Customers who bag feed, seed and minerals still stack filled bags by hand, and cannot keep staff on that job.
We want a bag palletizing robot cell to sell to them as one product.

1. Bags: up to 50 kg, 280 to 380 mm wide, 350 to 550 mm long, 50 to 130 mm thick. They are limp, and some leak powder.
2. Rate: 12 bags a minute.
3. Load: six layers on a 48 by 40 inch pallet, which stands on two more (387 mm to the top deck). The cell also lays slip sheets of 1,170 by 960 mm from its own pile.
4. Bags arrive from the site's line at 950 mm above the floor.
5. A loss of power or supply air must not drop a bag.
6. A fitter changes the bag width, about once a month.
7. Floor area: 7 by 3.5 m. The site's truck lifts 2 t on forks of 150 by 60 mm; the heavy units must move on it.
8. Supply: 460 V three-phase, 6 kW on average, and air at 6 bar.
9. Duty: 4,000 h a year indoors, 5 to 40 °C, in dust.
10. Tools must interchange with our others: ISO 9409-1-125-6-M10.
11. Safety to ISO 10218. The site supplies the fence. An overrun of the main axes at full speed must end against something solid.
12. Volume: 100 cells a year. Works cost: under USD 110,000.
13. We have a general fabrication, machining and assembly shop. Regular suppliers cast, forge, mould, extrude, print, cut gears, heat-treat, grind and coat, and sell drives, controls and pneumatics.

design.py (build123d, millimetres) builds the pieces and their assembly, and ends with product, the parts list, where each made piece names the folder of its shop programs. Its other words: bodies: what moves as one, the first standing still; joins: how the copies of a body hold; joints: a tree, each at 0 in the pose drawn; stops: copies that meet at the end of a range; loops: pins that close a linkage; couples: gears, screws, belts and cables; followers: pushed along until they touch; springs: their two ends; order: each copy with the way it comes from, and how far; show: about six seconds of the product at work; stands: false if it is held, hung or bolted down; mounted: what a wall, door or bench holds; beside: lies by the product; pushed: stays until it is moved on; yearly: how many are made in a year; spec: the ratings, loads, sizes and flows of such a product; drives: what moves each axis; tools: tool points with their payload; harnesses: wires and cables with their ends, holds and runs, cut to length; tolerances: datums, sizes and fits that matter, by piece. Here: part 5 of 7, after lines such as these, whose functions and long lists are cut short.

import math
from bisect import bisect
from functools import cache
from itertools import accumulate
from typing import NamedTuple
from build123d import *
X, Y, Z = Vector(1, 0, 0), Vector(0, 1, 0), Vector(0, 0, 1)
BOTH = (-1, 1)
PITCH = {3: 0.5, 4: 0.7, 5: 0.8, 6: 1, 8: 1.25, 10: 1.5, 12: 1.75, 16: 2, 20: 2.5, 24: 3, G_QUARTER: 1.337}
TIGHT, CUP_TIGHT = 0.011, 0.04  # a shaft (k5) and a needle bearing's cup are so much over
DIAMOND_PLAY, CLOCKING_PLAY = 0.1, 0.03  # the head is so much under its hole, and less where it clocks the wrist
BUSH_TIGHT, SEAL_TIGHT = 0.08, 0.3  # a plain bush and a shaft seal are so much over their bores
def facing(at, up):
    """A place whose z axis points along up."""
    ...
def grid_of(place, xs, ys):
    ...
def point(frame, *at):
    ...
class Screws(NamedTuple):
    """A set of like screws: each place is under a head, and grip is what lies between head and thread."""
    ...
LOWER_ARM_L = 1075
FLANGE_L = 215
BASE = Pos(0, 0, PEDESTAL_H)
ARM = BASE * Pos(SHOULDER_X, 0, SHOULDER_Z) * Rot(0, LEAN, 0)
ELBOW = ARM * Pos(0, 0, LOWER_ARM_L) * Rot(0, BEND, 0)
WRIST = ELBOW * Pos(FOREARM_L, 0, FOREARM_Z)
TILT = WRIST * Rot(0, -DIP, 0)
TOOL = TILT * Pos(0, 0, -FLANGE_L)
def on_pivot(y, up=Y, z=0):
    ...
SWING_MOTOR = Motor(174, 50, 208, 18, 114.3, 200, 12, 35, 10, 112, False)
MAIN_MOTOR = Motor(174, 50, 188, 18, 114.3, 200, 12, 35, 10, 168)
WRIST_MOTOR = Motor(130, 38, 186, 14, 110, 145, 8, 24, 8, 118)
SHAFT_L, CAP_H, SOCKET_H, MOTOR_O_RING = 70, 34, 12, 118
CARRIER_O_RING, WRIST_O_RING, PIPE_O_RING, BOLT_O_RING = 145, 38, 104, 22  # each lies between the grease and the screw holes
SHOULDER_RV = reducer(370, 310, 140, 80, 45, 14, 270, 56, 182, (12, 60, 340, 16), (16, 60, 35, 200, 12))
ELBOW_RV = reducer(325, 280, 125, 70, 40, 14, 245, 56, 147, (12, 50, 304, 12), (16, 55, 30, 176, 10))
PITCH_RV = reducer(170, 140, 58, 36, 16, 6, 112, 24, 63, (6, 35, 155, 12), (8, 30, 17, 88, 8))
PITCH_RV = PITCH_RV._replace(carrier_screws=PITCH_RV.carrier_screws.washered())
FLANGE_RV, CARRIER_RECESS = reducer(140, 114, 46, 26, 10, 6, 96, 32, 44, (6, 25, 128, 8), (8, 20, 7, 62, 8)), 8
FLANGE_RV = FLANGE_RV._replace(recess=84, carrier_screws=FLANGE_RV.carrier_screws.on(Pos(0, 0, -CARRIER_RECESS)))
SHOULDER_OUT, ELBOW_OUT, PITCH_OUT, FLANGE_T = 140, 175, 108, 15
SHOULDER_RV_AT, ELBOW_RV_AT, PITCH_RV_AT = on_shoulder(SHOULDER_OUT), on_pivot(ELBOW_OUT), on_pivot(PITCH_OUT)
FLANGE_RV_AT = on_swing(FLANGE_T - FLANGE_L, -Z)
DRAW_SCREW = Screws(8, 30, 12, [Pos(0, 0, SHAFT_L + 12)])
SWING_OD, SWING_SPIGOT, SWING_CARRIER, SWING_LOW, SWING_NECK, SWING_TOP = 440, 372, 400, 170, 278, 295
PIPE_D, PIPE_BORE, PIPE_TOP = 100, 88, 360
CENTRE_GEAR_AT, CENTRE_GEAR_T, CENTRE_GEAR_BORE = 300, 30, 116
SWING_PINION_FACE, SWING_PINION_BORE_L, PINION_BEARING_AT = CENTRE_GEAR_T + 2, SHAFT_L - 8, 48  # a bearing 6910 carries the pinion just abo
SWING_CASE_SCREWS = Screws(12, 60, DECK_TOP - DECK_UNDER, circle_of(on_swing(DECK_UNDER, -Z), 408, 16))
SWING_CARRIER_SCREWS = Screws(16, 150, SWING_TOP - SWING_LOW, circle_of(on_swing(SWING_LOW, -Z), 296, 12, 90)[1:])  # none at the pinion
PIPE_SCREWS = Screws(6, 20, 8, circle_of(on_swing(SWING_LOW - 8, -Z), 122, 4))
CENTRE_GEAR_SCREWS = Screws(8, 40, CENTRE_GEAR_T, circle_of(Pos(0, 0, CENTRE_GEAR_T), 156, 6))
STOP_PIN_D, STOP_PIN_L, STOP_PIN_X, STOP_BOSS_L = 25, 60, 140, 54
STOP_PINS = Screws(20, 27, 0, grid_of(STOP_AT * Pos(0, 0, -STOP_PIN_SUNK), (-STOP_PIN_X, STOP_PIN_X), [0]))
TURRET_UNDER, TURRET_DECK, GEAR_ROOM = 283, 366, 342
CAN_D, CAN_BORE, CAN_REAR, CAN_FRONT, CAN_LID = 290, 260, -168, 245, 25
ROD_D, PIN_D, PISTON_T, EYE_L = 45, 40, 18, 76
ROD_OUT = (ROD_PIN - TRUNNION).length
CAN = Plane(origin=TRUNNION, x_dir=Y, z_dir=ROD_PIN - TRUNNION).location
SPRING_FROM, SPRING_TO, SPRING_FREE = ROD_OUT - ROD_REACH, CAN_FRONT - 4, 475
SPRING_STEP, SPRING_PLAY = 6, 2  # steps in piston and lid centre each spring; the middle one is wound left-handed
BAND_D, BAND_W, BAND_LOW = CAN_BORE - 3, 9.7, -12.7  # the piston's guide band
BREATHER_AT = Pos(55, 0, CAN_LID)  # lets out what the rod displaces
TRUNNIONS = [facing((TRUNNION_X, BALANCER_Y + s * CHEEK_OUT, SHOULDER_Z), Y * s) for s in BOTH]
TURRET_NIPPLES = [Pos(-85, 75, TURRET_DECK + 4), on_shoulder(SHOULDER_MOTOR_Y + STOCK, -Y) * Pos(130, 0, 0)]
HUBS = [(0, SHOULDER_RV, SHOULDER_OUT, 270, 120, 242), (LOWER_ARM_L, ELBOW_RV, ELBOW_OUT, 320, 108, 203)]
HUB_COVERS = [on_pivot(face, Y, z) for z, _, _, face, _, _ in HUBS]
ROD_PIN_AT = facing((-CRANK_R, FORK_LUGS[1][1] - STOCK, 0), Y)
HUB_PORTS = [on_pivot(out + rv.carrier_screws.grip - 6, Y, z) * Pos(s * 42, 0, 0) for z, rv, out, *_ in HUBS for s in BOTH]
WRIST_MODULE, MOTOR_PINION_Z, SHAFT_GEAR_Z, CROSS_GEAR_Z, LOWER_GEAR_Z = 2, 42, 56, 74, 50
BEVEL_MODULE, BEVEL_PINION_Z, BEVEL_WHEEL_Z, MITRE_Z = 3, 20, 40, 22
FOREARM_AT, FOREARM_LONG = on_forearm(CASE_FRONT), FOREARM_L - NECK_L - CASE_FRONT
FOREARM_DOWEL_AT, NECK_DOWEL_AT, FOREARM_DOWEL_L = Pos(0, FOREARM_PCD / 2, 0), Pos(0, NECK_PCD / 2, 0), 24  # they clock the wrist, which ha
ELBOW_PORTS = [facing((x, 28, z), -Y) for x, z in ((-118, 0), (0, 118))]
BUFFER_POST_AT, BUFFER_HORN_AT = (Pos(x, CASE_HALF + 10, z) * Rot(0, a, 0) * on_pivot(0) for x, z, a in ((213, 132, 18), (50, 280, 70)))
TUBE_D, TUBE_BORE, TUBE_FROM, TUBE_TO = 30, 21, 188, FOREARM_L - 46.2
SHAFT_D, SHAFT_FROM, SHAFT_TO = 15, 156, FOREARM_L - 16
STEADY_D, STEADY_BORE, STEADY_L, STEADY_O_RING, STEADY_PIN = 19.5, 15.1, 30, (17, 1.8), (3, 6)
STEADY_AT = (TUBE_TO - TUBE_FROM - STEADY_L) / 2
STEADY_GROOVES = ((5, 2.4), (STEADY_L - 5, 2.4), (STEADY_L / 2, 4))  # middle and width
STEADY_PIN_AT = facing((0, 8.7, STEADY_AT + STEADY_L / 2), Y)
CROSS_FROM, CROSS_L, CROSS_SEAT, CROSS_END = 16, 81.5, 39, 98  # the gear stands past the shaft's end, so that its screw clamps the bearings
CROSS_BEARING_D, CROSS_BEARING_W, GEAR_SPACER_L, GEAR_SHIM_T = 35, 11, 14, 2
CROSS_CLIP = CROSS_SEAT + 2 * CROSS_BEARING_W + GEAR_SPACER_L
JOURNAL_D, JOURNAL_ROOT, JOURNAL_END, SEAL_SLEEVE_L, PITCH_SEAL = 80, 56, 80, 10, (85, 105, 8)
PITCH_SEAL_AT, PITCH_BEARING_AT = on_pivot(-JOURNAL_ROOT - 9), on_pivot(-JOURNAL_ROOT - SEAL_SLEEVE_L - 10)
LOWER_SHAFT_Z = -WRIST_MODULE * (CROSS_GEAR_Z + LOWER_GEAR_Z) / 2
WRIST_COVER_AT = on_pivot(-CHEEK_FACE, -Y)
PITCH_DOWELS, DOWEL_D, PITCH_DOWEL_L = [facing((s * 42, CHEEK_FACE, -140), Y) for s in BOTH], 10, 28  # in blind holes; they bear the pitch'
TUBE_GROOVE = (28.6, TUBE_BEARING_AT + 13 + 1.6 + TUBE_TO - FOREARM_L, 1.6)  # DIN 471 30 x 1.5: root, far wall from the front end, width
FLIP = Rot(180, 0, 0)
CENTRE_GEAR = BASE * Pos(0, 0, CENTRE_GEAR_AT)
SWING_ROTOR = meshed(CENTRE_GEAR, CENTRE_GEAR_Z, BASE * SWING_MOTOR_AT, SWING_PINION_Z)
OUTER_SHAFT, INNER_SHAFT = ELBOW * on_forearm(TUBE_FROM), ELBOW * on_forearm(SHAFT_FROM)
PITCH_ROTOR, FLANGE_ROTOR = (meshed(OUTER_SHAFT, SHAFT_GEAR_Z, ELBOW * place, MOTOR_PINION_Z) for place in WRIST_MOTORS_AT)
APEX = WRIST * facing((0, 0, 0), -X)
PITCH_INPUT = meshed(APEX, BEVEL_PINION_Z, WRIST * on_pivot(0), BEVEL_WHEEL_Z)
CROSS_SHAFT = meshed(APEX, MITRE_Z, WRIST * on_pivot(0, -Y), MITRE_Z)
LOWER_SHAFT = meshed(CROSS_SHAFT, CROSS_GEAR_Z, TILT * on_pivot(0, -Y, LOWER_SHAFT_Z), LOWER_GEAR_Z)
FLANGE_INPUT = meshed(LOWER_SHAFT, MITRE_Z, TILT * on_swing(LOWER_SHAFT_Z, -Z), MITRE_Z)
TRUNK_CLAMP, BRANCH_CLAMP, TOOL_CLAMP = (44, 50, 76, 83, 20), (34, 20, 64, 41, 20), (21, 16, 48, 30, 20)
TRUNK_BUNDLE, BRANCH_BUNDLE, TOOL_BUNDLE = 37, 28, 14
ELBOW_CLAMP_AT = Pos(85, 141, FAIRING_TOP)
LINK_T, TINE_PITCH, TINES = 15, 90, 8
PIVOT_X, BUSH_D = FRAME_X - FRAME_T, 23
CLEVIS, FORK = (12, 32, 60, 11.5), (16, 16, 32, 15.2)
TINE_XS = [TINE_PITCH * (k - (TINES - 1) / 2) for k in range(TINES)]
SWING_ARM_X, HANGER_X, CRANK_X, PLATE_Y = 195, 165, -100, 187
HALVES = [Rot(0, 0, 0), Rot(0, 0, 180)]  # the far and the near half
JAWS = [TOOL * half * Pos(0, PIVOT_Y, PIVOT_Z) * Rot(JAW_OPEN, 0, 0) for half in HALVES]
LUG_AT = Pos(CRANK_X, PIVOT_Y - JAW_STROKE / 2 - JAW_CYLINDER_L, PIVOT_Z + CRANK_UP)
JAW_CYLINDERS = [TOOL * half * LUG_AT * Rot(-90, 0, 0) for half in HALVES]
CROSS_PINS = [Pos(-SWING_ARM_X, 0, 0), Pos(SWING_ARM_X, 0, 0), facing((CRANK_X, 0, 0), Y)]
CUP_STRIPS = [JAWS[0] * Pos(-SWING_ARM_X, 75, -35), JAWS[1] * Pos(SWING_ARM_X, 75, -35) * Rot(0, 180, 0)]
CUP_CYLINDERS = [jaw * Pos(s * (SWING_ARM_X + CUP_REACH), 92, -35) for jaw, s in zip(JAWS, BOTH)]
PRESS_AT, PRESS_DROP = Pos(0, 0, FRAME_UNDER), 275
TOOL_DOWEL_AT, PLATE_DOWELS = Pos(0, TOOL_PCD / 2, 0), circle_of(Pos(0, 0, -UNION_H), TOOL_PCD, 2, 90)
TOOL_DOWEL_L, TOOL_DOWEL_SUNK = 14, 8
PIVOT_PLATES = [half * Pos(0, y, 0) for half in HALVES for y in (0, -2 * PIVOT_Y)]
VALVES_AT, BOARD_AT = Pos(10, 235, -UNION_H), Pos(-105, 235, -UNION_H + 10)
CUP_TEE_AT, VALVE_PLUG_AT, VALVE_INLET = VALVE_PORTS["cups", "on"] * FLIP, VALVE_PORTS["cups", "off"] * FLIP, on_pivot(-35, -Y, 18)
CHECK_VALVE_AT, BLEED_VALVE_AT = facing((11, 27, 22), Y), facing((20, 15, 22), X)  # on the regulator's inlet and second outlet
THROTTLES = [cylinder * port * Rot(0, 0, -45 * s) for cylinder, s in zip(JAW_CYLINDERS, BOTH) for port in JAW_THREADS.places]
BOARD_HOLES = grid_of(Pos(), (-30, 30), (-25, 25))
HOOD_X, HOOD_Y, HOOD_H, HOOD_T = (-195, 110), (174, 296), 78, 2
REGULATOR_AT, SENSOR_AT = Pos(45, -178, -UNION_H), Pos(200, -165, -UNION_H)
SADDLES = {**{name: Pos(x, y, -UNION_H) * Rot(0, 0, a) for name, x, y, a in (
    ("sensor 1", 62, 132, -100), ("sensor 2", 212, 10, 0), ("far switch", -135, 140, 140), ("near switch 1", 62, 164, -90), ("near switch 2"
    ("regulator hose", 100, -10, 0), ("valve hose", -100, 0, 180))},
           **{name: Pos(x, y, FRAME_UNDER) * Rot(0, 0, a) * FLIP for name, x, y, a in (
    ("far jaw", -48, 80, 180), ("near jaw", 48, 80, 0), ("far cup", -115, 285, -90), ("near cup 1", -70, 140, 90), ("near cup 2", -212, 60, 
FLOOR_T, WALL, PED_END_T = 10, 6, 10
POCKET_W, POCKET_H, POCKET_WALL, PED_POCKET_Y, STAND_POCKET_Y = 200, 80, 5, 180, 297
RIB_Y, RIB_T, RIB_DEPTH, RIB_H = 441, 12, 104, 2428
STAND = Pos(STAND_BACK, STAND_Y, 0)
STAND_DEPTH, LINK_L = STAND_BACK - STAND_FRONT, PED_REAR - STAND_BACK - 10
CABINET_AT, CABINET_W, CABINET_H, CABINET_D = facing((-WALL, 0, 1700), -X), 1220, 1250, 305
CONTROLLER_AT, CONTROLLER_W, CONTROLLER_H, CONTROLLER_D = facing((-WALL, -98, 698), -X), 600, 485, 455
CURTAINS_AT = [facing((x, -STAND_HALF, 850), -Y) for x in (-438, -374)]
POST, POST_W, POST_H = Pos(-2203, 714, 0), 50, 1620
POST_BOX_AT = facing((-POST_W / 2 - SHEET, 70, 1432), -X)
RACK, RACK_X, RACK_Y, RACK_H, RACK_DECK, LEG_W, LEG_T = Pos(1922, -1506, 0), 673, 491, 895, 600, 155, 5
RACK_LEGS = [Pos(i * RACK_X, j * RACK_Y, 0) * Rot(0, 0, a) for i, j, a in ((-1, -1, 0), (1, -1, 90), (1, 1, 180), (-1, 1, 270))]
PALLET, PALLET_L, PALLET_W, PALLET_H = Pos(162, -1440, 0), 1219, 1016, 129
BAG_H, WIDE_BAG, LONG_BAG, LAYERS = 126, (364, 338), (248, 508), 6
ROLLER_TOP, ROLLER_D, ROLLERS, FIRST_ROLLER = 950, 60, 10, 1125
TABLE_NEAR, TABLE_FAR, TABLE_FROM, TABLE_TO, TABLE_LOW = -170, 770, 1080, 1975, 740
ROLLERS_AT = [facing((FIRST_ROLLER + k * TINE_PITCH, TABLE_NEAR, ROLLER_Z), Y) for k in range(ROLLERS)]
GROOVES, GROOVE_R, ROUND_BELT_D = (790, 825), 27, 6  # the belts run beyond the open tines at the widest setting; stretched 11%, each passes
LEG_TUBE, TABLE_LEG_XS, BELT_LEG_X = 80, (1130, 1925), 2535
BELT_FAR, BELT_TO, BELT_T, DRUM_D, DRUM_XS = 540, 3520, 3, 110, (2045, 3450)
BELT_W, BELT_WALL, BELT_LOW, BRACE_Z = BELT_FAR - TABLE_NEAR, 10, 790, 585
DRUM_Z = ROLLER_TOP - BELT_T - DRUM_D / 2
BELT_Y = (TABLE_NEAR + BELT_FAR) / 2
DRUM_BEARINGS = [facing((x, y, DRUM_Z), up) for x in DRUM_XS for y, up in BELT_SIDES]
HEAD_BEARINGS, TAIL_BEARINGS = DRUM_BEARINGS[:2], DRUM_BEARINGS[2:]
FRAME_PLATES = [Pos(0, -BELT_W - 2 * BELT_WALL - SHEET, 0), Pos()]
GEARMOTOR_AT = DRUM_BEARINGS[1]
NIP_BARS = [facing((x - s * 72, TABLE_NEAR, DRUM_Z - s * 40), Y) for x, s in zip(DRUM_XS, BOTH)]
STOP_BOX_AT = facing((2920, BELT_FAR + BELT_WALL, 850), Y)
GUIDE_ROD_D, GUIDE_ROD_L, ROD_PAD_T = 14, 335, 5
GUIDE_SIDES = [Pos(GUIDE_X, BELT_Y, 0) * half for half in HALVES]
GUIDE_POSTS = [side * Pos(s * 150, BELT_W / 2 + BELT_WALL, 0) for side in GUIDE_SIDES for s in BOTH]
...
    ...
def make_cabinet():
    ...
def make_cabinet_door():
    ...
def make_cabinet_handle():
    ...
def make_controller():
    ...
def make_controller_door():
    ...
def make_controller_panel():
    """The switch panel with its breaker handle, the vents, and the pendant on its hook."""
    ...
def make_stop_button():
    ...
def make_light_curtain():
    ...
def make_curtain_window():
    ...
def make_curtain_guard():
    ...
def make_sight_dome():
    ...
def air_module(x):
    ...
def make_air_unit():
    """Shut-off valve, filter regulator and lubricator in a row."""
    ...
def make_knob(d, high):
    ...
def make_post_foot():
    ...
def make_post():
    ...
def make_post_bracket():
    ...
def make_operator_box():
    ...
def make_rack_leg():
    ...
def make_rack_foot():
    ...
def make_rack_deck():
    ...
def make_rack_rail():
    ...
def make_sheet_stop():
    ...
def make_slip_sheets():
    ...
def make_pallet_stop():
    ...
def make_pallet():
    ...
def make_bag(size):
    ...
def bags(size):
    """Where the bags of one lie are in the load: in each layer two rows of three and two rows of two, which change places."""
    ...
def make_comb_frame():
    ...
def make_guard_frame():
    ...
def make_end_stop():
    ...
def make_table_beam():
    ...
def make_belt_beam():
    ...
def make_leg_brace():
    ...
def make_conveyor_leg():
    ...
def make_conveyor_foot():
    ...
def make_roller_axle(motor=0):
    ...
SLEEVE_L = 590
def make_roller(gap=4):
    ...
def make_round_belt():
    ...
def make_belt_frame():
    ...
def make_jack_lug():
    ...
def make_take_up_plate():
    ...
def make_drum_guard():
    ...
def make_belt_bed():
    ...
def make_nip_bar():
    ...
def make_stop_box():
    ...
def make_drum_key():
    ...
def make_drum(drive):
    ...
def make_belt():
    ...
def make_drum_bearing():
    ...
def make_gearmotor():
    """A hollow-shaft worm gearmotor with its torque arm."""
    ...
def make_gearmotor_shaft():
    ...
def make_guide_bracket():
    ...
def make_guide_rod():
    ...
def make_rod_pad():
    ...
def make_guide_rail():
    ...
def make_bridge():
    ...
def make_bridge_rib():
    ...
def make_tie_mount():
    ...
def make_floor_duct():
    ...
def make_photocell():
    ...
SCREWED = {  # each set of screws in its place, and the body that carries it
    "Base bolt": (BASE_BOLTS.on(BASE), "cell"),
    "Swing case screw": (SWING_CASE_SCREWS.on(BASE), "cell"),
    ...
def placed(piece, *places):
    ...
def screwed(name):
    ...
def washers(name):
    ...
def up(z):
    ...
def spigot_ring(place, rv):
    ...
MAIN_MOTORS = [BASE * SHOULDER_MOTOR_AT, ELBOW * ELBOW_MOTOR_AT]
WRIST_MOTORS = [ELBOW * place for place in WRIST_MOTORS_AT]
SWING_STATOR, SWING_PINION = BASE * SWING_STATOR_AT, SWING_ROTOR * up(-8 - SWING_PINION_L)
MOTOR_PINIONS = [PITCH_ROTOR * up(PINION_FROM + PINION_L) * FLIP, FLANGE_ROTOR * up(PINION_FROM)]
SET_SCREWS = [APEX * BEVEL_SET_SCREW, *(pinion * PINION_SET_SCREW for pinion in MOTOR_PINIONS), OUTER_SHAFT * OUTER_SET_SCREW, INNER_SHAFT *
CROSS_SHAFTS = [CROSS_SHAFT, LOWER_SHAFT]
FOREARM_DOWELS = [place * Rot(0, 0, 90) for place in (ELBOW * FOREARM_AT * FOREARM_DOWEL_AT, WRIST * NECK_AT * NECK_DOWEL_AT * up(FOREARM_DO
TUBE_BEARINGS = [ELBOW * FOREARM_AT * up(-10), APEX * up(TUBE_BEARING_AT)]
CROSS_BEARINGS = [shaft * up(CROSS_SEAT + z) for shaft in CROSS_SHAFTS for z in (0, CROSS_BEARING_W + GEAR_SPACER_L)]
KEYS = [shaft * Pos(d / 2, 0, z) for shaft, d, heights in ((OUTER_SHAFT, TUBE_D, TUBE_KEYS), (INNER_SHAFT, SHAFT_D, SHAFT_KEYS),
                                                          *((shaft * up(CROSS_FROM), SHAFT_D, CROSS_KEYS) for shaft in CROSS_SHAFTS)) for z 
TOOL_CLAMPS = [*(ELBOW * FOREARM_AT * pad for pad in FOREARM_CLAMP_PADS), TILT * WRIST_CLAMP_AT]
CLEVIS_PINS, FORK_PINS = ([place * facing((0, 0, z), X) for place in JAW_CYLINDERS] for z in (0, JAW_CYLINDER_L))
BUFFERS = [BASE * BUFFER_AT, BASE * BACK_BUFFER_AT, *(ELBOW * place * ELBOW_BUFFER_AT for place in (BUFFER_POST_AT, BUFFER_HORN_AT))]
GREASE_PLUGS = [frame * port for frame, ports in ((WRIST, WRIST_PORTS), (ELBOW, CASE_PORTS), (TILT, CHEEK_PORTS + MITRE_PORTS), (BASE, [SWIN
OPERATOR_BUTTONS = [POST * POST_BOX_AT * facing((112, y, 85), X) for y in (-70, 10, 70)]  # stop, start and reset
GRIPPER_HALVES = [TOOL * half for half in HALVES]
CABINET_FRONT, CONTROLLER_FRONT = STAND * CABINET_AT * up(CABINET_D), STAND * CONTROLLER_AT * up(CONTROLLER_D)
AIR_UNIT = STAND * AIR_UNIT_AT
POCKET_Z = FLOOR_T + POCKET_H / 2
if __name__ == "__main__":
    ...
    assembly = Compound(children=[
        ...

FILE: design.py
        BASE * up(SWING_LOW + 1.2) * make_o_ring(PIPE_O_RING),  # Pipe O-ring-1
        *placed(make_o_ring(BOLT_O_RING), *(BASE * place * up(-1.2) for place in SWING_CARRIER_SCREWS.backs)),  # Bolt O-ring
        CENTRE_GEAR * make_centre_gear(),  # Centre gear-1
        BASE * make_cable_pipe(),  # Cable pipe-1
        CENTRE_GEAR * up(CENTRE_GEAR_T - 13) * make_inner_ring("6820"),  # Centre bearing inner ring-1
        CENTRE_GEAR * up(CENTRE_GEAR_T - 13) * make_outer_ring("6820"),  # Centre bearing outer ring-1
        BASE * up(GEAR_ROOM) * make_ring(PIPE_D - 2, 120 + SEAL_TIGHT, 12),  # Pipe seal-1
        BASE * make_turret(),  # Turret-1
        *placed(make_buffer(), *BUFFERS),  # Buffer
        SWING_STATOR * make_motor_stator(SWING_MOTOR),  # Swing motor stator-1
        SWING_ROTOR * FLIP * make_motor_rotor(SWING_MOTOR),  # Swing motor rotor-1
        SWING_STATOR * make_motor_brake(SWING_MOTOR),  # Swing motor brake-1
        SWING_STATOR * make_motor_encoder(SWING_MOTOR),  # Swing motor encoder-1
        SWING_STATOR * make_motor_cap(SWING_MOTOR),  # Swing motor cap-1
        SWING_PINION * make_swing_pinion(),  # Swing pinion-1
        SWING_PINION * up(PINION_BEARING_AT) * make_inner_ring("6910"),  # Pinion bearing inner ring-1
        SWING_PINION * up(PINION_BEARING_AT) * make_outer_ring("6910"),  # Pinion bearing outer ring-1
        *placed(make_set_screw(), *SET_SCREWS),  # Set screw
        *placed(make_motor_stator(MAIN_MOTOR), *MAIN_MOTORS),  # Arm motor stator
        *placed(make_motor_rotor(MAIN_MOTOR), *MAIN_MOTORS),  # Arm motor rotor
        *placed(make_motor_brake(MAIN_MOTOR), *MAIN_MOTORS),  # Arm motor brake
        *placed(make_motor_encoder(MAIN_MOTOR), *MAIN_MOTORS),  # Arm motor encoder
        *placed(make_motor_cap(MAIN_MOTOR), *MAIN_MOTORS),  # Arm motor cap
        *placed(make_o_ring(MOTOR_O_RING), *(motor * up(-1.2) for motor in (SWING_STATOR, *MAIN_MOTORS, *WRIST_MOTORS))),  # Motor O-ring
        BASE * SHOULDER_RV_AT * make_reducer_case(SHOULDER_RV),  # Shoulder reducer case-1
        ARM * on_pivot(SHOULDER_OUT) * make_reducer_carrier(SHOULDER_RV),  # Shoulder reducer carrier-1
        BASE * SHOULDER_RV_AT * make_input_gear(SHOULDER_RV),  # Shoulder reducer input-1
        spigot_ring(BASE * SHOULDER_RV_AT, SHOULDER_RV),  # Shoulder O-ring-1
        *placed(make_o_ring(CARRIER_O_RING), *(ARM * on_pivot(out - 1.2, Y, z) for z, _, out, *_ in HUBS)),  # Carrier O-ring
        CAN * make_balancer_tube(),  # Balancer tube-1
        CAN * up(CAN_REAR) * make_balancer_end(),  # Balancer end-1
        CAN * up(CAN_FRONT) * make_balancer_lid(),  # Balancer lid-1
        CAN * up(CAN_FRONT) * BREATHER_AT * make_breather(),  # Breather-1
        CAN * up(CAN_FRONT + CAN_LID - 20) * make_ring(ROD_D + 0.06, 50 + BUSH_TIGHT, 20),  # Rod bush-1
        *placed(make_ring(PIN_D, 44 + BUSH_TIGHT, 12), *(CAN * facing(X * s * (CAN_BORE / 2 + 1), X * s) for s in BOTH)),  # Trunnion bush
        *placed(make_trunnion_pin(), *(BASE * place for place in TRUNNIONS)),  # Trunnion pin
        CAN * up(SPRING_FROM) * make_balancer_piston(),  # Balancer piston-1
        CAN * up(SPRING_FROM + BAND_LOW) * make_ring(BAND_D, CAN_BORE - 0.1, BAND_W - 0.1),  # Guide band-1
        CAN * up(SPRING_FROM) * make_balancer_rod(),  # Balancer rod-1
        CAN * up(SPRING_FROM) * make_outer_spring(),  # Outer spring-1
        CAN * up(SPRING_FROM + SPRING_STEP) * make_middle_spring(),  # Middle spring-1
        CAN * up(SPRING_FROM + 2 * SPRING_STEP) * make_inner_spring(),  # Inner spring-1
        CAN * up(ROD_OUT) * make_rod_eye(),  # Rod eye-1
        CAN * facing((-10, 0, ROD_OUT), X) * make_ring(PIN_D, 47 + CUP_TIGHT, 20),  # Eye bearing-1
        *placed(make_ring(PIN_D, 47 + SEAL_TIGHT, 4), *(CAN * facing((s * 14, 0, ROD_OUT), X * s) for s in BOTH)),  # Eye seal
        ARM * ROD_PIN_AT * make_rod_pin(),  # Rod pin-1
        ARM * make_lower_arm(),  # Lower arm-1
        *placed(make_shoulder_cover(), *(ARM * HUB_COVERS[0] * half for half in HALVES)),  # Shoulder cover
        *placed(make_elbow_cover(), *(ARM * HUB_COVERS[1] * half for half in HALVES)),  # Elbow cover
        ARM * HUB_COVERS[0] * make_gland(28),  # Cable gland-1
        ARM * HUB_COVERS[1] * make_gland(42),  # Cable grommet-1
        *placed(make_grease_nipple(), *(BASE * p for p in TURRET_NIPPLES), *(ARM * p for p in HUB_PORTS), *(ELBOW * p for p in ELBOW_PORTS), *PIN_NIPPLE.on(ARM * ROD_PIN_AT).places),  # Grease nipple
        ELBOW * ELBOW_RV_AT * make_reducer_case(ELBOW_RV),  # Elbow reducer case-1
        ARM * on_pivot(ELBOW_OUT, Y, LOWER_ARM_L) * make_reducer_carrier(ELBOW_RV),  # Elbow reducer carrier-1
        ELBOW * ELBOW_RV_AT * Rot(0, 0, 180) * make_input_gear(ELBOW_RV),  # Elbow reducer input-1
        spigot_ring(ELBOW * ELBOW_RV_AT, ELBOW_RV),  # Elbow O-ring-1
        ELBOW * make_elbow_housing(),  # Elbow housing-1
        ELBOW * make_harness_plate(),  # Harness plate-1
        ELBOW * BUFFER_POST_AT * make_buffer_post(),  # Buffer post-1
        ELBOW * BUFFER_HORN_AT * make_buffer_horn(),  # Buffer horn-1
        ELBOW * ELBOW_CLAMP_AT * make_branch_clamp(),  # Branch clamp-1
        ELBOW * ELBOW_CLAMP_AT * make_branch_clamp_cap(),  # Branch clamp cap-1
        ELBOW * ELBOW_CLAMP_AT * make_liner(BRANCH_CLAMP, BRANCH_BUNDLE),  # Branch liner-1
        *placed(make_motor_stator(WRIST_MOTOR), *WRIST_MOTORS),  # Wrist motor stator
        *placed(make_motor_rotor(WRIST_MOTOR), PITCH_ROTOR, FLANGE_ROTOR),  # Wrist motor rotor
        *placed(make_motor_brake(WRIST_MOTOR), *WRIST_MOTORS),  # Wrist motor brake
        *placed(make_motor_encoder(WRIST_MOTOR), *WRIST_MOTORS),  # Wrist motor encoder
        *placed(make_motor_cap(WRIST_MOTOR), *WRIST_MOTORS),  # Wrist motor cap
        *placed(make_motor_pinion(), *MOTOR_PINIONS),  # Motor pinion
        OUTER_SHAFT * make_outer_shaft_gear(),  # Outer shaft gear-1
        INNER_SHAFT * make_inner_shaft_gear(),  # Inner shaft gear-1
        OUTER_SHAFT * make_outer_shaft(),  # Outer shaft-1
        INNER_SHAFT * make_inner_shaft(),  # Inner shaft-1
        *placed(make_key(), *KEYS),  # Key
        *placed(make_ring(SHAFT_D + 0.06, TUBE_BORE + CUP_TIGHT, 12), OUTER_SHAFT, OUTER_SHAFT * up(TUBE_TO - TUBE_FROM - 12)),  # Needle bearing
        OUTER_SHAFT * up(STEADY_AT) * make_steady_bush(),  # Steady bush-1
        *placed(make_o_ring(*STEADY_O_RING), *(OUTER_SHAFT * up(STEADY_AT + z) for z, _ in STEADY_GROOVES[:2])),  # Steady O-ring
        OUTER_SHAFT * STEADY_PIN_AT * make_ring(1.8, *STEADY_PIN),  # Steady pin-1
        *placed(make_inner_ring("6006"), *TUBE_BEARINGS),  # Shaft bearing inner ring
        *placed(make_outer_ring("6006"), *TUBE_BEARINGS),  # Shaft bearing outer ring
        ELBOW * FOREARM_AT * up(4 + BEARING_FLOAT) * make_ring(TUBE_D, 47 + SEAL_TIGHT, 7),  # Shaft seal-1
        ELBOW * FOREARM_AT * make_forearm(),  # Forearm-1
        *placed(make_diamond_pin(DOWEL_D, FOREARM_DOWEL_L / 2, FOREARM_DOWEL_L / 2, CLOCKING_PLAY), *FOREARM_DOWELS),  # Forearm dowel
        *placed(make_tool_clamp(), *TOOL_CLAMPS),  # Tool clamp
        *placed(make_tool_clamp_cap(), *TOOL_CLAMPS),  # Tool clamp cap
        *placed(make_liner(TOOL_CLAMP, TOOL_BUNDLE), *TOOL_CLAMPS),  # Tool liner
        WRIST * make_wrist_body(),  # Wrist body-1
        *placed(make_set_screw(), *GREASE_PLUGS),  # Grease plug
        APEX * make_bevel_pinion(),  # Bevel pinion-1
        PITCH_INPUT * bevel_gear(BEVEL_MODULE, BEVEL_WHEEL_Z, BEVEL_PINION_Z, 0.78, SHAFT_D, 40, 45),  # Bevel wheel-1
        *placed(bevel_gear(WRIST_MODULE, MITRE_Z, MITRE_Z, 0.68, SHAFT_D, 26, 32), APEX, *CROSS_SHAFTS, FLANGE_INPUT),  # Mitre gear
        WRIST * PITCH_RV_AT * make_reducer_case(PITCH_RV),  # Pitch reducer case-1
        spigot_ring(WRIST * PITCH_RV_AT, PITCH_RV),  # Pitch O-ring-1
        TILT * PITCH_RV_AT * make_reducer_carrier(PITCH_RV),  # Pitch reducer carrier-1
        PITCH_INPUT * up(PITCH_OUT) * make_input_shaft(PITCH_RV),  # Pitch reducer input-1
        WRIST * PITCH_BEARING_AT * make_inner_ring("6816"),  # Pitch bearing inner ring-1
        WRIST * PITCH_BEARING_AT * make_outer_ring("6816"),  # Pitch bearing outer ring-1
        WRIST * on_pivot(-JOURNAL_ROOT, -Y) * make_seal_sleeve(),  # Seal sleeve-1
        WRIST * PITCH_SEAL_AT * make_ring(PITCH_SEAL[0], PITCH_SEAL[1] + SEAL_TIGHT, PITCH_SEAL[2]),  # Pitch seal-1
        TILT * make_tilting_housing(),  # Tilting housing-1
        TILT * make_pitch_plate(),  # Pitch plate-1
        *placed(make_ring(0, DOWEL_D + TIGHT, PITCH_DOWEL_L), *(TILT * place * up(-PITCH_DOWEL_L / 2) for place in PITCH_DOWELS)),  # Pitch dowel
        TILT * WRIST_COVER_AT * make_wrist_cover(),  # Wrist cover-1
        *placed(make_cross_shaft(), *(shaft * up(CROSS_FROM) for shaft in CROSS_SHAFTS)),  # Cross shaft
        *placed(make_inner_ring("6202"), *CROSS_BEARINGS),  # Cross bearing inner ring
        *placed(make_outer_ring("6202"), *CROSS_BEARINGS),  # Cross bearing outer ring
        *placed(make_gear_spacer(), *(shaft * up(CROSS_SEAT + CROSS_BEARING_W) for shaft in CROSS_SHAFTS)),  # Gear spacer
        *placed(make_bore_circlip(CROSS_BEARING_D), *(shaft * up(CROSS_CLIP) for shaft in CROSS_SHAFTS)),  # Cross circlip
        *placed(make_ring(15.1, 21, GEAR_SHIM_T), *(shaft * up(CROSS_CLIP) for shaft in CROSS_SHAFTS)),  # Gear shim
        TUBE_BEARINGS[1] * up(15) * make_ring(TUBE_D, 55 + SEAL_TIGHT, 7),  # Neck seal-1
        TUBE_BEARINGS[1] * up(13) * make_bore_circlip(55),  # Shaft circlip-1
        TUBE_BEARINGS[1] * up(13) * make_circlip(TUBE_GROOVE[0], 35.6, 1.5, 3),  # Tube circlip-1
        APEX * up(32) * make_thrust_sleeve(),  # Thrust sleeve-1
        APEX * up(32 + THRUST_SLEEVE_L) * make_ring(15.1, 28, THRUST_BEARING_T),  # Thrust bearing-1
        CROSS_SHAFT * up(CROSS_END) * FLIP * make_cross_gear(),  # Cross gear-1
        LOWER_SHAFT * up(CROSS_END) * FLIP * make_lower_gear(),  # Lower gear-1
        *placed(make_ring(6.6, 22, 2), *(shaft * up(CROSS_END) for shaft in CROSS_SHAFTS)),  # Gear washer
        TILT * FLANGE_RV_AT * make_reducer_case(FLANGE_RV),  # Flange reducer case-1
        spigot_ring(TILT * FLANGE_RV_AT, FLANGE_RV),  # Flange O-ring-1
        TILT * FLANGE_RV_AT * make_reducer_carrier(FLANGE_RV),  # Flange reducer carrier-1
        FLANGE_INPUT * up(FLANGE_L - FLANGE_T + LOWER_SHAFT_Z) * make_input_shaft(FLANGE_RV),  # Flange reducer input-1
        *placed(make_o_ring(WRIST_O_RING), *(TILT * face * up(-1.2) for face in (PITCH_RV_AT, FLANGE_RV_AT * up(-CARRIER_RECESS)))),  # Wrist O-ring
        TILT * FLANGE_RV_AT * make_tool_flange(),  # Tool flange-1
        TOOL * PLATE_DOWELS[0] * up(-TOOL_DOWEL_SUNK) * make_ring(0, DOWEL_D, TOOL_DOWEL_L),  # Tool dowel-1
        *placed(make_diamond_pin(DOWEL_D, TOOL_DOWEL_SUNK, TOOL_DOWEL_L - TOOL_DOWEL_SUNK), TOOL * TOOL_DOWEL_AT * Rot(0, 0, 90) * FLIP, TOOL * PLATE_DOWELS[1]),  # Tool diamond pin
        TOOL * make_union_rotor(),  # Rotary union rotor-1
        TOOL * make_union_stator(),  # Rotary union stator-1
        TOOL * make_gripper_plate(),  # Gripper plate-1
        *placed(make_gripper_end(), *GRIPPER_HALVES),  # Gripper end
        *placed(make_pivot_plate(), *(TOOL * place for place in PIVOT_PLATES)),  # Pivot plate
        *placed(make_gripper_guard(), *GRIPPER_HALVES),  # Gripper guard
        *placed(make_hanger(), *(half * Pos(s * HANGER_X, 0, 0) for half in GRIPPER_HALVES for s in BOTH)),  # Hanger
        *placed(make_side_plate(), *GRIPPER_HALVES),  # Side plate
        *placed(make_cylinder_lug(), *(half * LUG_AT for half in GRIPPER_HALVES)),  # Cylinder lug
        *placed(make_pivot_bush(), *(jaw * facing(X * s * PIVOT_X, X * -s) for jaw in JAWS for s in BOTH)),  # Pivot bush
        *placed(make_jaw_shaft(), *JAWS),  # Jaw shaft
        *placed(make_swing_arm(), *(jaw * Pos(s * SWING_ARM_X, 0, 0) for jaw in JAWS for s in BOTH)),  # Swing arm
        *placed(make_jaw_spacer(), *(jaw * facing(X * s * (SWING_ARM_X + LINK_T / 2), X * s) for jaw in JAWS for s in BOTH)),  # Jaw spacer
        *placed(make_crank(), *(jaw * Pos(CRANK_X, 0, 0) for jaw in JAWS)),  # Crank
        *placed(make_ring(3.6, 6, 45), *(jaw * pin * up(-22.5) for jaw in JAWS for pin in CROSS_PINS)),  # Spring pin
        *placed(make_tine_bar(), *JAWS),  # Tine bar
        *placed(make_tine(), *(jaw * Pos(x, 0, 0) for jaw in JAWS for x in TINE_XS)),  # Tine
        *placed(make_jaw_cylinder(), *JAW_CYLINDERS),  # Jaw cylinder
        *placed(make_jaw_rod(), *JAW_CYLINDERS),  # Jaw cylinder rod
        *placed(make_clevis_pin(CLEVIS), *CLEVIS_PINS),  # Clevis pin
        *placed(make_clevis_pin(FORK), *FORK_PINS),  # Fork pin
        *placed(make_ring(12.2, 20, 8), *(pin * turn * up(LINK_T / 2 + 0.25) for pin in CLEVIS_PINS for turn in (Pos(), FLIP))),  # Clevis spacer
        *placed(make_pin_circlip(CLEVIS), *(pin * groove for pin in CLEVIS_PINS for groove in pin_grooves(CLEVIS))),  # Pin circlip
        *placed(make_pin_circlip(FORK), *(pin * groove for pin in FORK_PINS for groove in pin_grooves(FORK))),  # Fork circlip
        TOOL * PRESS_AT * make_press_cylinder(),  # Press cylinder-1
        TOOL * PRESS_AT * make_press_slide(),  # Press cylinder slide-1
        TOOL * PRESS_AT * make_press_plate(),  # Press plate-1
        *placed(make_cup_strip(), *CUP_STRIPS),  # Cup strip
        *placed(make_cup_cylinder(), *CUP_CYLINDERS),  # Cup cylinder
        *placed(make_cup_rod(), *CUP_CYLINDERS),  # Cup cylinder rod
        *placed(make_cup(), *(place * up(-195) for place in CUP_CYLINDERS)),  # Suction cup
        TOOL * VALVES_AT * make_valves(),  # Valve terminal-1
        TOOL * VALVES_AT * CUP_TEE_AT * make_cup_tee(),  # Cup tee-1
        TOOL * VALVES_AT * VALVE_PLUG_AT * make_valve_plug(),  # Valve plug-1
        TOOL * REGULATOR_AT * CHECK_VALVE_AT * make_check_valve(),  # Check valve-1
        TOOL * REGULATOR_AT * BLEED_VALVE_AT * make_bleed_valve(),  # Bleed valve-1
        *placed(make_throttle(), *THROTTLES),  # Throttle
        *placed(make_saddle(), *(TOOL * place for place in SADDLES.values())),  # Saddle
        TOOL * BOARD_AT * make_tool_board(),  # Tool board-1
        *placed(make_standoff(), *(TOOL * BOARD_AT * hole for hole in BOARD_HOLES)),  # Standoff
        TOOL * make_valve_hood(),  # Valve hood-1
        *placed(make_hood_side(), TOOL * Pos(0, HOOD_Y[0], 0), TOOL * Pos(0, HOOD_Y[1] - HOOD_T, 0)),  # Hood side
        TOOL * REGULATOR_AT * make_regulator(),  # Regulator-1
        TOOL * SENSOR_AT * make_sheet_sensor(),  # Sheet sensor-1
        STAND * make_stand_foot(),  # Stand foot-1
        *placed(make_stand_pocket(), *(STAND * facing((-STAND_DEPTH, s * STAND_POCKET_Y, POCKET_Z), X) for s in BOTH)),  # Stand pocket
        STAND * make_stand_back(),  # Stand back-1
        STAND * Pos(-WALL, 0, 0) * make_edging(STAND_WINDOW, WALL),  # Stand edging-1
        STAND * make_near_side(),  # Near side-1
        STAND * make_far_side(),  # Far side-1

        *placed(make_stand_rib(), *(STAND * Pos(0, s * RIB_Y, 0) for s in BOTH)),  # Stand rib
        STAND * CABINET_AT * make_cabinet(),  # Cabinet-1
        *placed(make_cabinet_door(), *(CABINET_FRONT * half for half in HALVES)),  # Cabinet door
        CABINET_FRONT * Pos(-55, 0, 24) * make_cabinet_handle(),  # Cabinet handle-1
        STAND * CONTROLLER_AT * make_controller(),  # Controller-1
        CONTROLLER_FRONT * make_controller_door(),  # Controller door-1
        CONTROLLER_FRONT * up(15) * make_controller_panel(),  # Controller panel-1
        *placed(make_stop_button(), CONTROLLER_FRONT * Pos(-205, -150, 20), CONTROLLER_FRONT * Pos(-90, -80, 75), CONTROLLER_FRONT * Pos(-100, 170, 65)),  # Stop button
        CONTROLLER_FRONT * Pos(-70, -165, 20) * make_knob(30, 14),  # Start button-1
        *placed(make_knob(26, 12), *grid_of(CONTROLLER_FRONT * up(20), (-205, 90), [-198])),  # Panel button
        *placed(make_light_curtain(), *(STAND * place for place in CURTAINS_AT)),  # Light curtain
        *placed(make_curtain_window(), *(STAND * place for place in CURTAINS_AT)),  # Curtain window
        STAND * make_curtain_guard(),  # Curtain guard-1
        AIR_UNIT * make_air_unit(),  # Air unit-1
        AIR_UNIT * air_module(85) * up(102) * make_sight_dome(),  # Sight dome-1
        AIR_UNIT * air_module(-85) * up(30) * make_knob(64, 52),  # Shutoff knob-1
        *placed(make_knob(60, 52), AIR_UNIT * air_module(0) * up(55), AIR_UNIT * air_module(85) * up(50)),  # Regulator cap
        POST * make_post_foot(),  # Post foot-1
        POST * up(FLOOR_T) * make_post(),  # Post-1
        POST * POST_BOX_AT * make_post_bracket(),  # Post bracket-1
        POST * POST_BOX_AT * make_operator_box(),  # Operator box-1
        OPERATOR_BUTTONS[0] * make_stop_button(),  # Operator stop-1
        *placed(make_knob(26, 12), *OPERATOR_BUTTONS[1:]),  # Operator button
        *placed(make_rack_foot(), *(RACK * leg for leg in RACK_LEGS)),  # Rack foot
        *placed(make_rack_leg(), *(RACK * leg for leg in RACK_LEGS)),  # Rack leg
        RACK * make_rack_deck(),  # Rack deck-1
        *placed(make_rack_rail(), *(RACK * half for half in HALVES)),  # Rack rail
        *placed(make_nut(8), *SCREWED["Leg bolt"][0].backs),  # Leg nut
        RACK * Pos(RACK_X - LEG_T, -175, RACK_DECK - 55) * make_sheet_stop(),  # Sheet stop-1
        RACK * up(RACK_DECK) * make_slip_sheets(),  # Slip sheets-1
        PALLET * Pos(PALLET_L / 2 + 8, 0, 0) * make_pallet_stop(),  # Pallet stop-1
        *placed(make_pallet(), *(PALLET * up(k * PALLET_H) for k in range(3))),  # Pallet
        *placed(make_bag(WIDE_BAG), *(PALLET * Pos(at) for at in bags(WIDE_BAG)), Pos(2290, BELT_Y, ROLLER_TOP)),  # Bag
        *placed(make_bag(LONG_BAG), *(PALLET * Pos(at) for at in bags(LONG_BAG))),  # Crosswise bag
        *placed(make_conveyor_foot(), *LEGS_AT),  # Conveyor foot
        *placed(make_conveyor_leg(), *(leg * up(FLOOR_T) for leg in LEGS_AT)),  # Conveyor leg
        *placed(make_table_beam(), *(facing((x, TABLE_NEAR, TABLE_LOW + LEG_TUBE / 2), Y) for x in TABLE_LEG_XS)),  # Table beam
        facing((BELT_LEG_X, TABLE_NEAR, TABLE_LOW + LEG_TUBE / 2), Y) * make_belt_beam(),  # Belt beam-1
        facing((BELT_LEG_X, TABLE_NEAR + LEG_TUBE, BRACE_Z), Y) * make_leg_brace(),  # Leg brace-1
        make_comb_frame(),  # Comb frame-1
        make_guard_frame(),  # Guard frame-1
        make_end_stop(),  # End stop-1
        *placed(make_roller_axle(), *ROLLERS_AT[:-1]),  # Roller axle
        *placed(make_roller(), *ROLLERS_AT[:-1]),  # Roller
        ROLLERS_AT[-1] * make_roller_axle(280),  # Motor roller axle-1
        ROLLERS_AT[-1] * make_roller(16),  # Motor roller-1
        *placed(make_ring(ROLLER_D - 6, ROLLER_D, SLEEVE_L), *(roller * up(25) for roller in ROLLERS_AT[:-1])),  # Roller sleeve
        ROLLERS_AT[-1] * up(25) * make_ring(ROLLER_D - 6, ROLLER_D, SLEEVE_L),  # Motor roller sleeve-1
        *placed(make_round_belt(), *(roller * up(GROOVES[k % 2]) for k, roller in enumerate(ROLLERS_AT[:-1]))),  # Round belt
        *placed(make_photocell(), *PHOTOCELLS_AT),  # Photocell
        *placed(make_belt_frame(), Pos(0, -BELT_W - BELT_WALL, 0), Pos()),  # Belt frame
        *placed(make_jack_lug(), *TAIL_BEARINGS),  # Jack lug
        *placed(make_take_up_plate(), *FRAME_PLATES),  # Take up plate
        *placed(make_drum_guard(), *FRAME_PLATES),  # Drum guard
        *placed(make_nut(10), *SCREWED["Tail bolt"][0].backs),  # Tail nut
        make_belt_bed(),  # Belt bed-1
        *placed(make_nip_bar(), *NIP_BARS),  # Nip bar
        STOP_BOX_AT * make_stop_box(),  # Stop box-1
        STOP_BOX_AT * up(56) * make_stop_button(),  # Infeed stop-1
        facing((DRUM_XS[0], BELT_Y, DRUM_Z), Y) * make_drum(True),  # Head drum-1
        facing((DRUM_XS[1], BELT_Y, DRUM_Z), Y) * make_drum(False),  # Tail drum-1
        facing((DRUM_XS[0], BELT_Y, DRUM_Z), Y) * make_drum_key(),  # Drum key-1
        make_belt(),  # Conveyor belt-1
        *placed(make_drum_bearing(), *DRUM_BEARINGS),  # Drum bearing housing
        *placed(make_ring(25, 44, 28), *(place * up(4) for place in DRUM_BEARINGS)),  # Drum bearing insert
        GEARMOTOR_AT * make_gearmotor(),  # Gearmotor-1
        GEARMOTOR_AT * make_gearmotor_shaft(),  # Gearmotor shaft-1
        *placed(make_guide_bracket(), *GUIDE_POSTS),  # Guide bracket
        *placed(make_guide_rod(), *(pad * up(ROD_PAD_T) for pad in ROD_PADS)),  # Guide rod
        *placed(make_rod_pad(), *ROD_PADS),  # Rod pad
        *placed(make_guide_rail(), *GUIDE_SIDES),  # Guide rail
        make_bridge(),  # Bridge-1
        make_bridge_rib(),  # Bridge rib-1
        *placed(make_tie_mount(), *(mount[2] for mount in TIE_MOUNTS)),  # Tie mount
        DUCT_AT * make_floor_duct(),  # Floor duct-1
        *screwed("Base bolt"),  # Base bolt
        *screwed("Swing case screw"),  # Swing case screw
        *screwed("Base cover screw"),  # Base cover screw
        *screwed("Base socket screw"),  # Base socket screw
        *screwed("Battery box screw"),  # Battery box screw
        *screwed("Base clamp screw"),  # Base clamp screw
        *screwed("Swing carrier screw"),  # Swing carrier screw
        *screwed("Pipe screw"),  # Pipe screw
        *screwed("Centre gear screw"),  # Centre gear screw
        *screwed("Swing motor screw"),  # Swing motor screw
        *screwed("Shoulder motor screw"),  # Shoulder motor screw
        *screwed("Shoulder case screw"),  # Shoulder case screw
        *screwed("Shoulder draw screw"),  # Shoulder draw screw
        *screwed("Trunnion screw"),  # Trunnion screw
        *screwed("Turret clamp screw"),  # Turret clamp screw
        *screwed("Balancer lid screw"),  # Balancer lid screw
        *screwed("Piston screw"),  # Piston screw
        *screwed("Shoulder carrier screw"),  # Shoulder carrier screw
        *screwed("Elbow carrier screw"),  # Elbow carrier screw
        *screwed("Rod pin screw"),  # Rod pin screw
        *screwed("Shoulder cover screw"),  # Shoulder cover screw
        *screwed("Elbow cover screw"),  # Elbow cover screw
        *screwed("Elbow case screw"),  # Elbow case screw
        *screwed("Elbow motor screw"),  # Elbow motor screw
        *screwed("Elbow draw screw"),  # Elbow draw screw
        *screwed("Wrist motor screw"),  # Wrist motor screw
        *screwed("Harness plate screw"),  # Harness plate screw
        *screwed("Elbow clamp screw"),  # Elbow clamp screw
        *screwed("Forearm screw"),  # Forearm screw
        *screwed("Forearm clamp screw"),  # Forearm clamp screw
        *screwed("Neck screw"),  # Neck screw
        *screwed("Pitch case screw"),  # Pitch case screw
        *screwed("Pitch carrier screw"),  # Pitch carrier screw
        *screwed("Pitch plate screw"),  # Pitch plate screw
        *screwed("Wrist cover screw"),  # Wrist cover screw
        *screwed("Wrist clamp screw"),  # Wrist clamp screw
        *screwed("Flange case screw"),  # Flange case screw
        *screwed("Union screw"),  # Union screw
        *screwed("Flange carrier screw"),  # Flange carrier screw
        *screwed("Tool screw"),  # Tool screw
        *screwed("Gripper end screw"),  # Gripper end screw
        *screwed("Guard screw"),  # Guard screw
        *screwed("Hanger screw"),  # Hanger screw
        *screwed("Lug screw"),  # Lug screw
        *screwed("Side plate screw"),  # Side plate screw
        *screwed("Press cylinder screw"),  # Press cylinder screw
        *screwed("Valve screw"),  # Valve screw
        *screwed("Board screw"),  # Board screw
        *screwed("Hood screw"),  # Hood screw
        *screwed("Regulator screw"),  # Regulator screw
        *screwed("Saddle screw"),  # Saddle screw
        *screwed("Press plate screw"),  # Press plate screw
        *screwed("Tine screw"),  # Tine screw
        *screwed("Bar screw"),  # Bar screw
        *screwed("Strip screw"),  # Strip screw
        *screwed("Cup cylinder screw"),  # Cup cylinder screw
        *screwed("Shelf clamp screw"),  # Shelf clamp screw
        *screwed("Link bolt"),  # Link bolt
        *screwed("Link plate bolt"),  # Link plate bolt
        *screwed("Hatch screw"),  # Hatch screw
        *screwed("Cabinet bolt"),  # Cabinet bolt
        *screwed("Controller bolt"),  # Controller bolt
        *screwed("Curtain screw"),  # Curtain screw
        *screwed("Curtain guard screw"),  # Curtain guard screw
        *screwed("Air unit screw"),  # Air unit screw
        *screwed("Operator box screw"),  # Operator box screw
        *screwed("Leg bolt"),  # Leg bolt
        *screwed("Roller screw"),  # Roller screw
        *screwed("Photocell screw"),  # Photocell screw
        *screwed("Drum bearing screw"),  # Drum bearing screw
        *screwed("Gearmotor screw"),  # Gearmotor screw
        *screwed("Guide screw"),  # Guide screw
        *screwed("Bridge screw"),  # Bridge screw
        *screwed("Frame plate screw"),  # Frame plate screw
        *screwed("Rail screw"),  # Rail screw
        *screwed("Gear screw"),  # Gear screw
        *screwed("Tail bolt"),  # Tail bolt
        *screwed("Jack screw"),  # Jack screw
        *screwed("Earth screw"),  # Earth screw
        *screwed("Signal socket screw"),  # Signal socket screw
        *screwed("Axis clamp screw"),  # Axis clamp screw
        *screwed("Dog screw"),  # Dog screw
        *screwed("Swing draw screw"),  # Swing draw screw
        *screwed("Buffer post screw"),  # Buffer post screw
        *screwed("Buffer horn screw"),  # Buffer horn screw
        *screwed("Union bolt"),  # Union bolt
        *screwed("Pivot plate screw"),  # Pivot plate screw
        *screwed("Nip bar screw"),  # Nip bar screw
        *screwed("Stop box screw"),  # Stop box screw
        *washers("Base bolt"),  # Base washer
        *washers("Forearm screw"),  # Forearm washer
        *washers("Neck screw"),  # Neck washer
        *washers("Pitch carrier screw"),  # Pitch carrier washer
        *washers("Pitch plate screw"),  # Pitch plate washer
        *washers("Union bolt"),  # Union washer
        *washers("Tool screw"),  # Tool washer
    ])


# ================================================================ product
YELLOW, GREY, BLACK = "#f0c20c paint", "#8f918d paint", "#2a2a2e paint"
IRON, A356, S235, AL, AL_SHEET = "ductile iron", "aluminium A356", "mild steel S235", "aluminium 6061-T6", "aluminium 5052-H32"
GEAR_STEEL, C45, CR_MO, STAINLESS = "case-hardening steel 16MnCr5", "steel C45", "alloy steel 42CrMo4", "stainless steel 304"


def c(name, *numbers):
    return [f"{name}-{k}" for k in numbers or [1]]


def n(name, count):
    return c(name, *range(1, count + 1))


def one(*names):
    return [f"{name}-1" for name in names]


def made(material, finish, *names):
    return {name: {"folder": name.lower().replace(" ", "_"), "material": material, "finish": finish} for name in names}


def holes(*sets):
    return [{"male": False, "d": s.m, "pitch": PITCH[s.m], "from": point(p, 0, 0, -s.grip), "to": point(p, 0, 0, -s.grip - s.depth)} for s in sets for p in s.places]


def stud(d, top, low, pitch=None):
    return [{"male": True, "d": d, "pitch": pitch or PITCH[d], "from": [0, 0, top], "to": [0, 0, low]}]


def unit(name, *parts):
    """A bought unit: each part is (name, material, finish, grams), and its threads if it has any."""
    return {part[0]: {"bought": name, **dict(zip(("material", "finish", "grams", "threads"), part[1:]))} for part in parts}


def servo(name, label, kg):
    return unit(f"AC servo motor {label}, with 90 V spring brake and absolute encoder",
                (f"{name} stator", "steel", "#26272b paint", 600 * kg), (f"{name} rotor", "steel", "ground steel", 290 * kg, holes(DRAW_SCREW)),
                (f"{name} brake", "steel", "blackened steel", 85 * kg), (f"{name} encoder", "aluminium", "black plastic", 250), (f"{name} cap", "PBT-GF30", "#cf2e3a plastic", 12 * kg))


def cycloidal(name, label, kg, case=(), carrier=(), inner=()):
    return unit(f"cycloidal reducer {label}, with main bearings and output seal",
                (f"{name} reducer case", "steel", "blackened steel", 380 * kg, holes(*case)), (f"{name} reducer carrier", "steel", "ground steel", 580 * kg, holes(*carrier)),
                (f"{name} reducer input", "steel", "ground steel", 40 * kg, holes(*inner)))


def ball_bearing(name, number, grams):
    return unit("deep groove ball bearing {}-2RS, {} x {} x {}".format(number, *BEARINGS[number]),
                (f"{name} inner ring", "steel", "ground steel", 0.35 * grams), (f"{name} outer ring", "steel", "ground steel", 0.65 * grams))


def motor_case(name, k=1):
    return [f"{name} {part}-{k}" for part in ("stator", "brake", "encoder", "cap")]


def rings(name, k=1):
    return [f"{name} inner ring-{k}", f"{name} outer ring-{k}"]


def clamp_parts(size, *numbers):
    return [copy for part in ("clamp", "liner", "clamp cap") for copy in c(f"{size} {part}", *numbers)]


def reducer_parts(name):
    return one(*(f"{name} reducer {part}" for part in ("case", "carrier", "input")))


SWING_RATIO, SHOULDER_RATIO, ELBOW_RATIO, PITCH_RATIO, FLANGE_RATIO = 37, 185, 171, 41, 57
SPRINGS = ("Outer spring", "Middle spring", "Inner spring")

PIECES = {
    **made("cast iron", BLACK, "Base"),
    **made(IRON, YELLOW, "Turret", "Lower arm", "Elbow housing"),
    **made(A356, YELLOW, "Forearm", "Wrist body", "Tilting housing", "Wrist cover"),
    **made(AL, YELLOW, "Pitch plate"),
    **made(S235, YELLOW, "Balancer tube", "Balancer end", "Balancer lid", "Shoulder cover", "Elbow cover"),
    **made(S235, "#48484c paint", "Base cover", "Base cover end", "Connector panel", "Harness plate"),
    **made(GEAR_STEEL, "ground steel", "Centre gear", "Swing pinion", "Motor pinion", "Outer shaft gear", "Inner shaft gear", "Cross gear", "Lower gear"),
    **made(C45, "ground steel", "Cable pipe", "Outer shaft", "Inner shaft", "Cross shaft", "Gear spacer", "Balancer piston"),
    **made(C45, "blackened steel", "Tool flange", "Rod eye"),
    **made(CR_MO, "blackened steel", "Trunnion pin", "Jaw shaft"),  # from quenched and tempered bar
    **made(GEAR_STEEL, "blackened steel", "Rod pin"),
    **made(CR_MO, "chrome", "Balancer rod"),
    **made("spring steel", "blackened steel", *SPRINGS),
    **made(AL, "aluminium", "Trunk clamp", "Branch clamp", "Tool clamp", "Trunk clamp cap", "Branch clamp cap", "Tool clamp cap"),
    **made(AL, "#8b8c88 anodised aluminium", "Gripper plate", "Gripper end", "Hanger", "Cylinder lug", "Swing arm", "Crank", "Cup strip", "Jaw spacer", "Tine bar"),
    **made(AL_SHEET, "#8b8c88 anodised aluminium", "Gripper guard", "Press plate", "Valve hood", "Hood side"),
    **made(STAINLESS, "stainless steel", "Side plate", "Guide rod", "Guide rail"),
    **made("phosphor bronze", "bronze", "Thrust sleeve"),
    **made(S235, "#232f86 paint", "Tine"),
    **made("FR4", "green plastic", "Tool board"),
    **made("structural steel S355", GREY, "Pedestal foot"),  # its toes bear an emergency stop
    **made(S235, GREY, "Pedestal pocket", "Pedestal end", "Pedestal side", "Pedestal top", "Hatch", "Cable shelf", "Link plate", "Link channel",
           "Stand foot", "Stand pocket", "Stand back", "Near side", "Far side", "Stand rib", "Curtain guard", "Post foot", "Post", "Post bracket",
           "Rack foot", "Rack leg", "Rack deck", "Rack rail", "Sheet stop", "Pallet stop", "Conveyor foot", "Conveyor leg", "Table beam", "Belt beam",
           "Comb frame", "Guard frame", "End stop", "Belt frame", "Belt bed", "Bridge", "Jack lug"),
    **made(S235, GREY, "Clamp bar", "Nip bar"),
    **made(STAINLESS, "stainless steel", "Stop slide"),  # annealed plate, which stretches by 45%
    **made("structural steel S355", "blackened steel", "Stop dog"), **made("structural steel S355", YELLOW, "Buffer post", "Buffer horn"),
    **made(AL, "#8b8c88 anodised aluminium", "Pivot plate"),
    **made(S235, GREY, "Take up plate", "Drum guard", "Leg brace", "Bridge rib"), **made(STAINLESS, "stainless steel", "Rod pad", "Stop nose"),
    **made("acetal (POM)", "white plastic", "Steady bush"),
    **made("bearing steel 100Cr6", "ground steel", "Seal sleeve"),
    **made(S235, GREY, "Floor duct"),
    **servo("Swing motor", "174 flange, 400 V, 5.5 kW, 30 N m", 33),
    **servo("Arm motor", "174 flange, 400 V, 5 kW, 28 N m", 29),
    **servo("Wrist motor", "130 flange, 400 V, 2.5 kW, 8 N m", 11),
    **cycloidal("Swing", f"size 400, hollow, {SWING_RATIO} to 1, 3920 N m", 105, [SWING_CASE_SCREWS], [PIPE_SCREWS], [CENTRE_GEAR_SCREWS]),
    **cycloidal("Shoulder", f"size 450, {SHOULDER_RATIO} to 1, 4410 N m", 66, carrier=[SHOULDER_RV.carrier_screws]),
    **cycloidal("Elbow", f"size 320, {ELBOW_RATIO} to 1, 3136 N m", 44, carrier=[ELBOW_RV.carrier_screws]),
    **cycloidal("Pitch", f"size 170, {PITCH_RATIO} to 1, 495 N m", 7, carrier=[PITCH_RV.carrier_screws]),
    **cycloidal("Flange", f"size 140, {FLANGE_RATIO} to 1, 268 N m", 4, carrier=[FLANGE_RV.carrier_screws]),
    **ball_bearing("Centre bearing", "6820", 310), **ball_bearing("Pitch bearing", "6816", 150),
    **ball_bearing("Shaft bearing", "6006", 116), **ball_bearing("Cross bearing", "6202", 45), **ball_bearing("Pinion bearing", "6910", 130),
    **unit("needle bearing HK1512, 15 x 21 x 12", ("Needle bearing", "steel", "ground steel", 11)),
    **unit("needle bearing HK4020, 40 x 47 x 20", ("Eye bearing", "steel", "ground steel", 54)),
    **unit("needle thrust bearing AXK1528 with two washers, 15 x 28 x 4", ("Thrust bearing", "steel", "ground steel", 11)),
    **unit("shaft seal G 40 x 47 x 4", ("Eye seal", "rubber NBR", "black rubber", 3)),
    **unit("sintered breather plug M10", ("Breather", "bronze", "bronze", 8, stud(10, 0, -7))),
    **unit(f"shoulder screw ISO 7379 {STOP_PIN_D} x {STOP_PIN_L}, M{STOP_PINS.m}", ("Stop pin", "steel", "blackened steel", 410, stud(STOP_PINS.m, 0, -STOP_PINS.length))),
    **unit("wrapped PTFE bush 45 x 50 x 20", ("Rod bush", "bronze", "bronze", 56)),
    **unit("wrapped PTFE bush 40 x 44 x 12", ("Trunnion bush", "bronze", "bronze", 24)),
    **unit("flanged plain bush 20 x 23 x 16.5, flange 30, plastic", ("Pivot bush", "PA6", "dark grey plastic", 3)),
    **unit("hardened and ground stock bevel pinion, DIN quality 6, module 3, 20 teeth, finished to order: bore 30 H7, keyway 5, tapped M8",
           ("Bevel pinion", "steel", "ground steel", 330, holes(Screws(8, 6, 3, [BEVEL_SET_SCREW])))),
    **unit("hardened and ground stock bevel gear, DIN quality 6, module 3, 40 teeth, finished to order: bore 15 for a press fit, keyway 5", ("Bevel wheel", "steel", "ground steel", 900)),
    **unit("hardened and ground stock mitre gear, DIN quality 6, module 2, 22 teeth, finished to order: bore 15 for a press fit, keyway 5", ("Mitre gear", "steel", "ground steel", 100)),
    **unit("parallel key DIN 6885 A 5 x 5 x 12", ("Key", "steel", "steel", 2)),
    **unit("parallel key DIN 6885 A 8 x 7 x 56", ("Drum key", "steel", "steel", 24)),
    **unit("shaft seal 100 x 120 x 12", ("Pipe seal", "rubber NBR", "black rubber", 70)),
    **unit("shaft seal 30 x 47 x 7", ("Shaft seal", "rubber NBR", "black rubber", 12)),
    **unit("shaft seal 30 x 55 x 7", ("Neck seal", "rubber NBR", "black rubber", 18)),
    **unit("shaft seal {} x {} x {}, with dust lip".format(*PITCH_SEAL), ("Pitch seal", "rubber NBR", "black rubber", 40)),
    **unit("shim ring DIN 988 15 x 21 x 2", ("Gear shim", "steel", "ground steel", 2.6)),
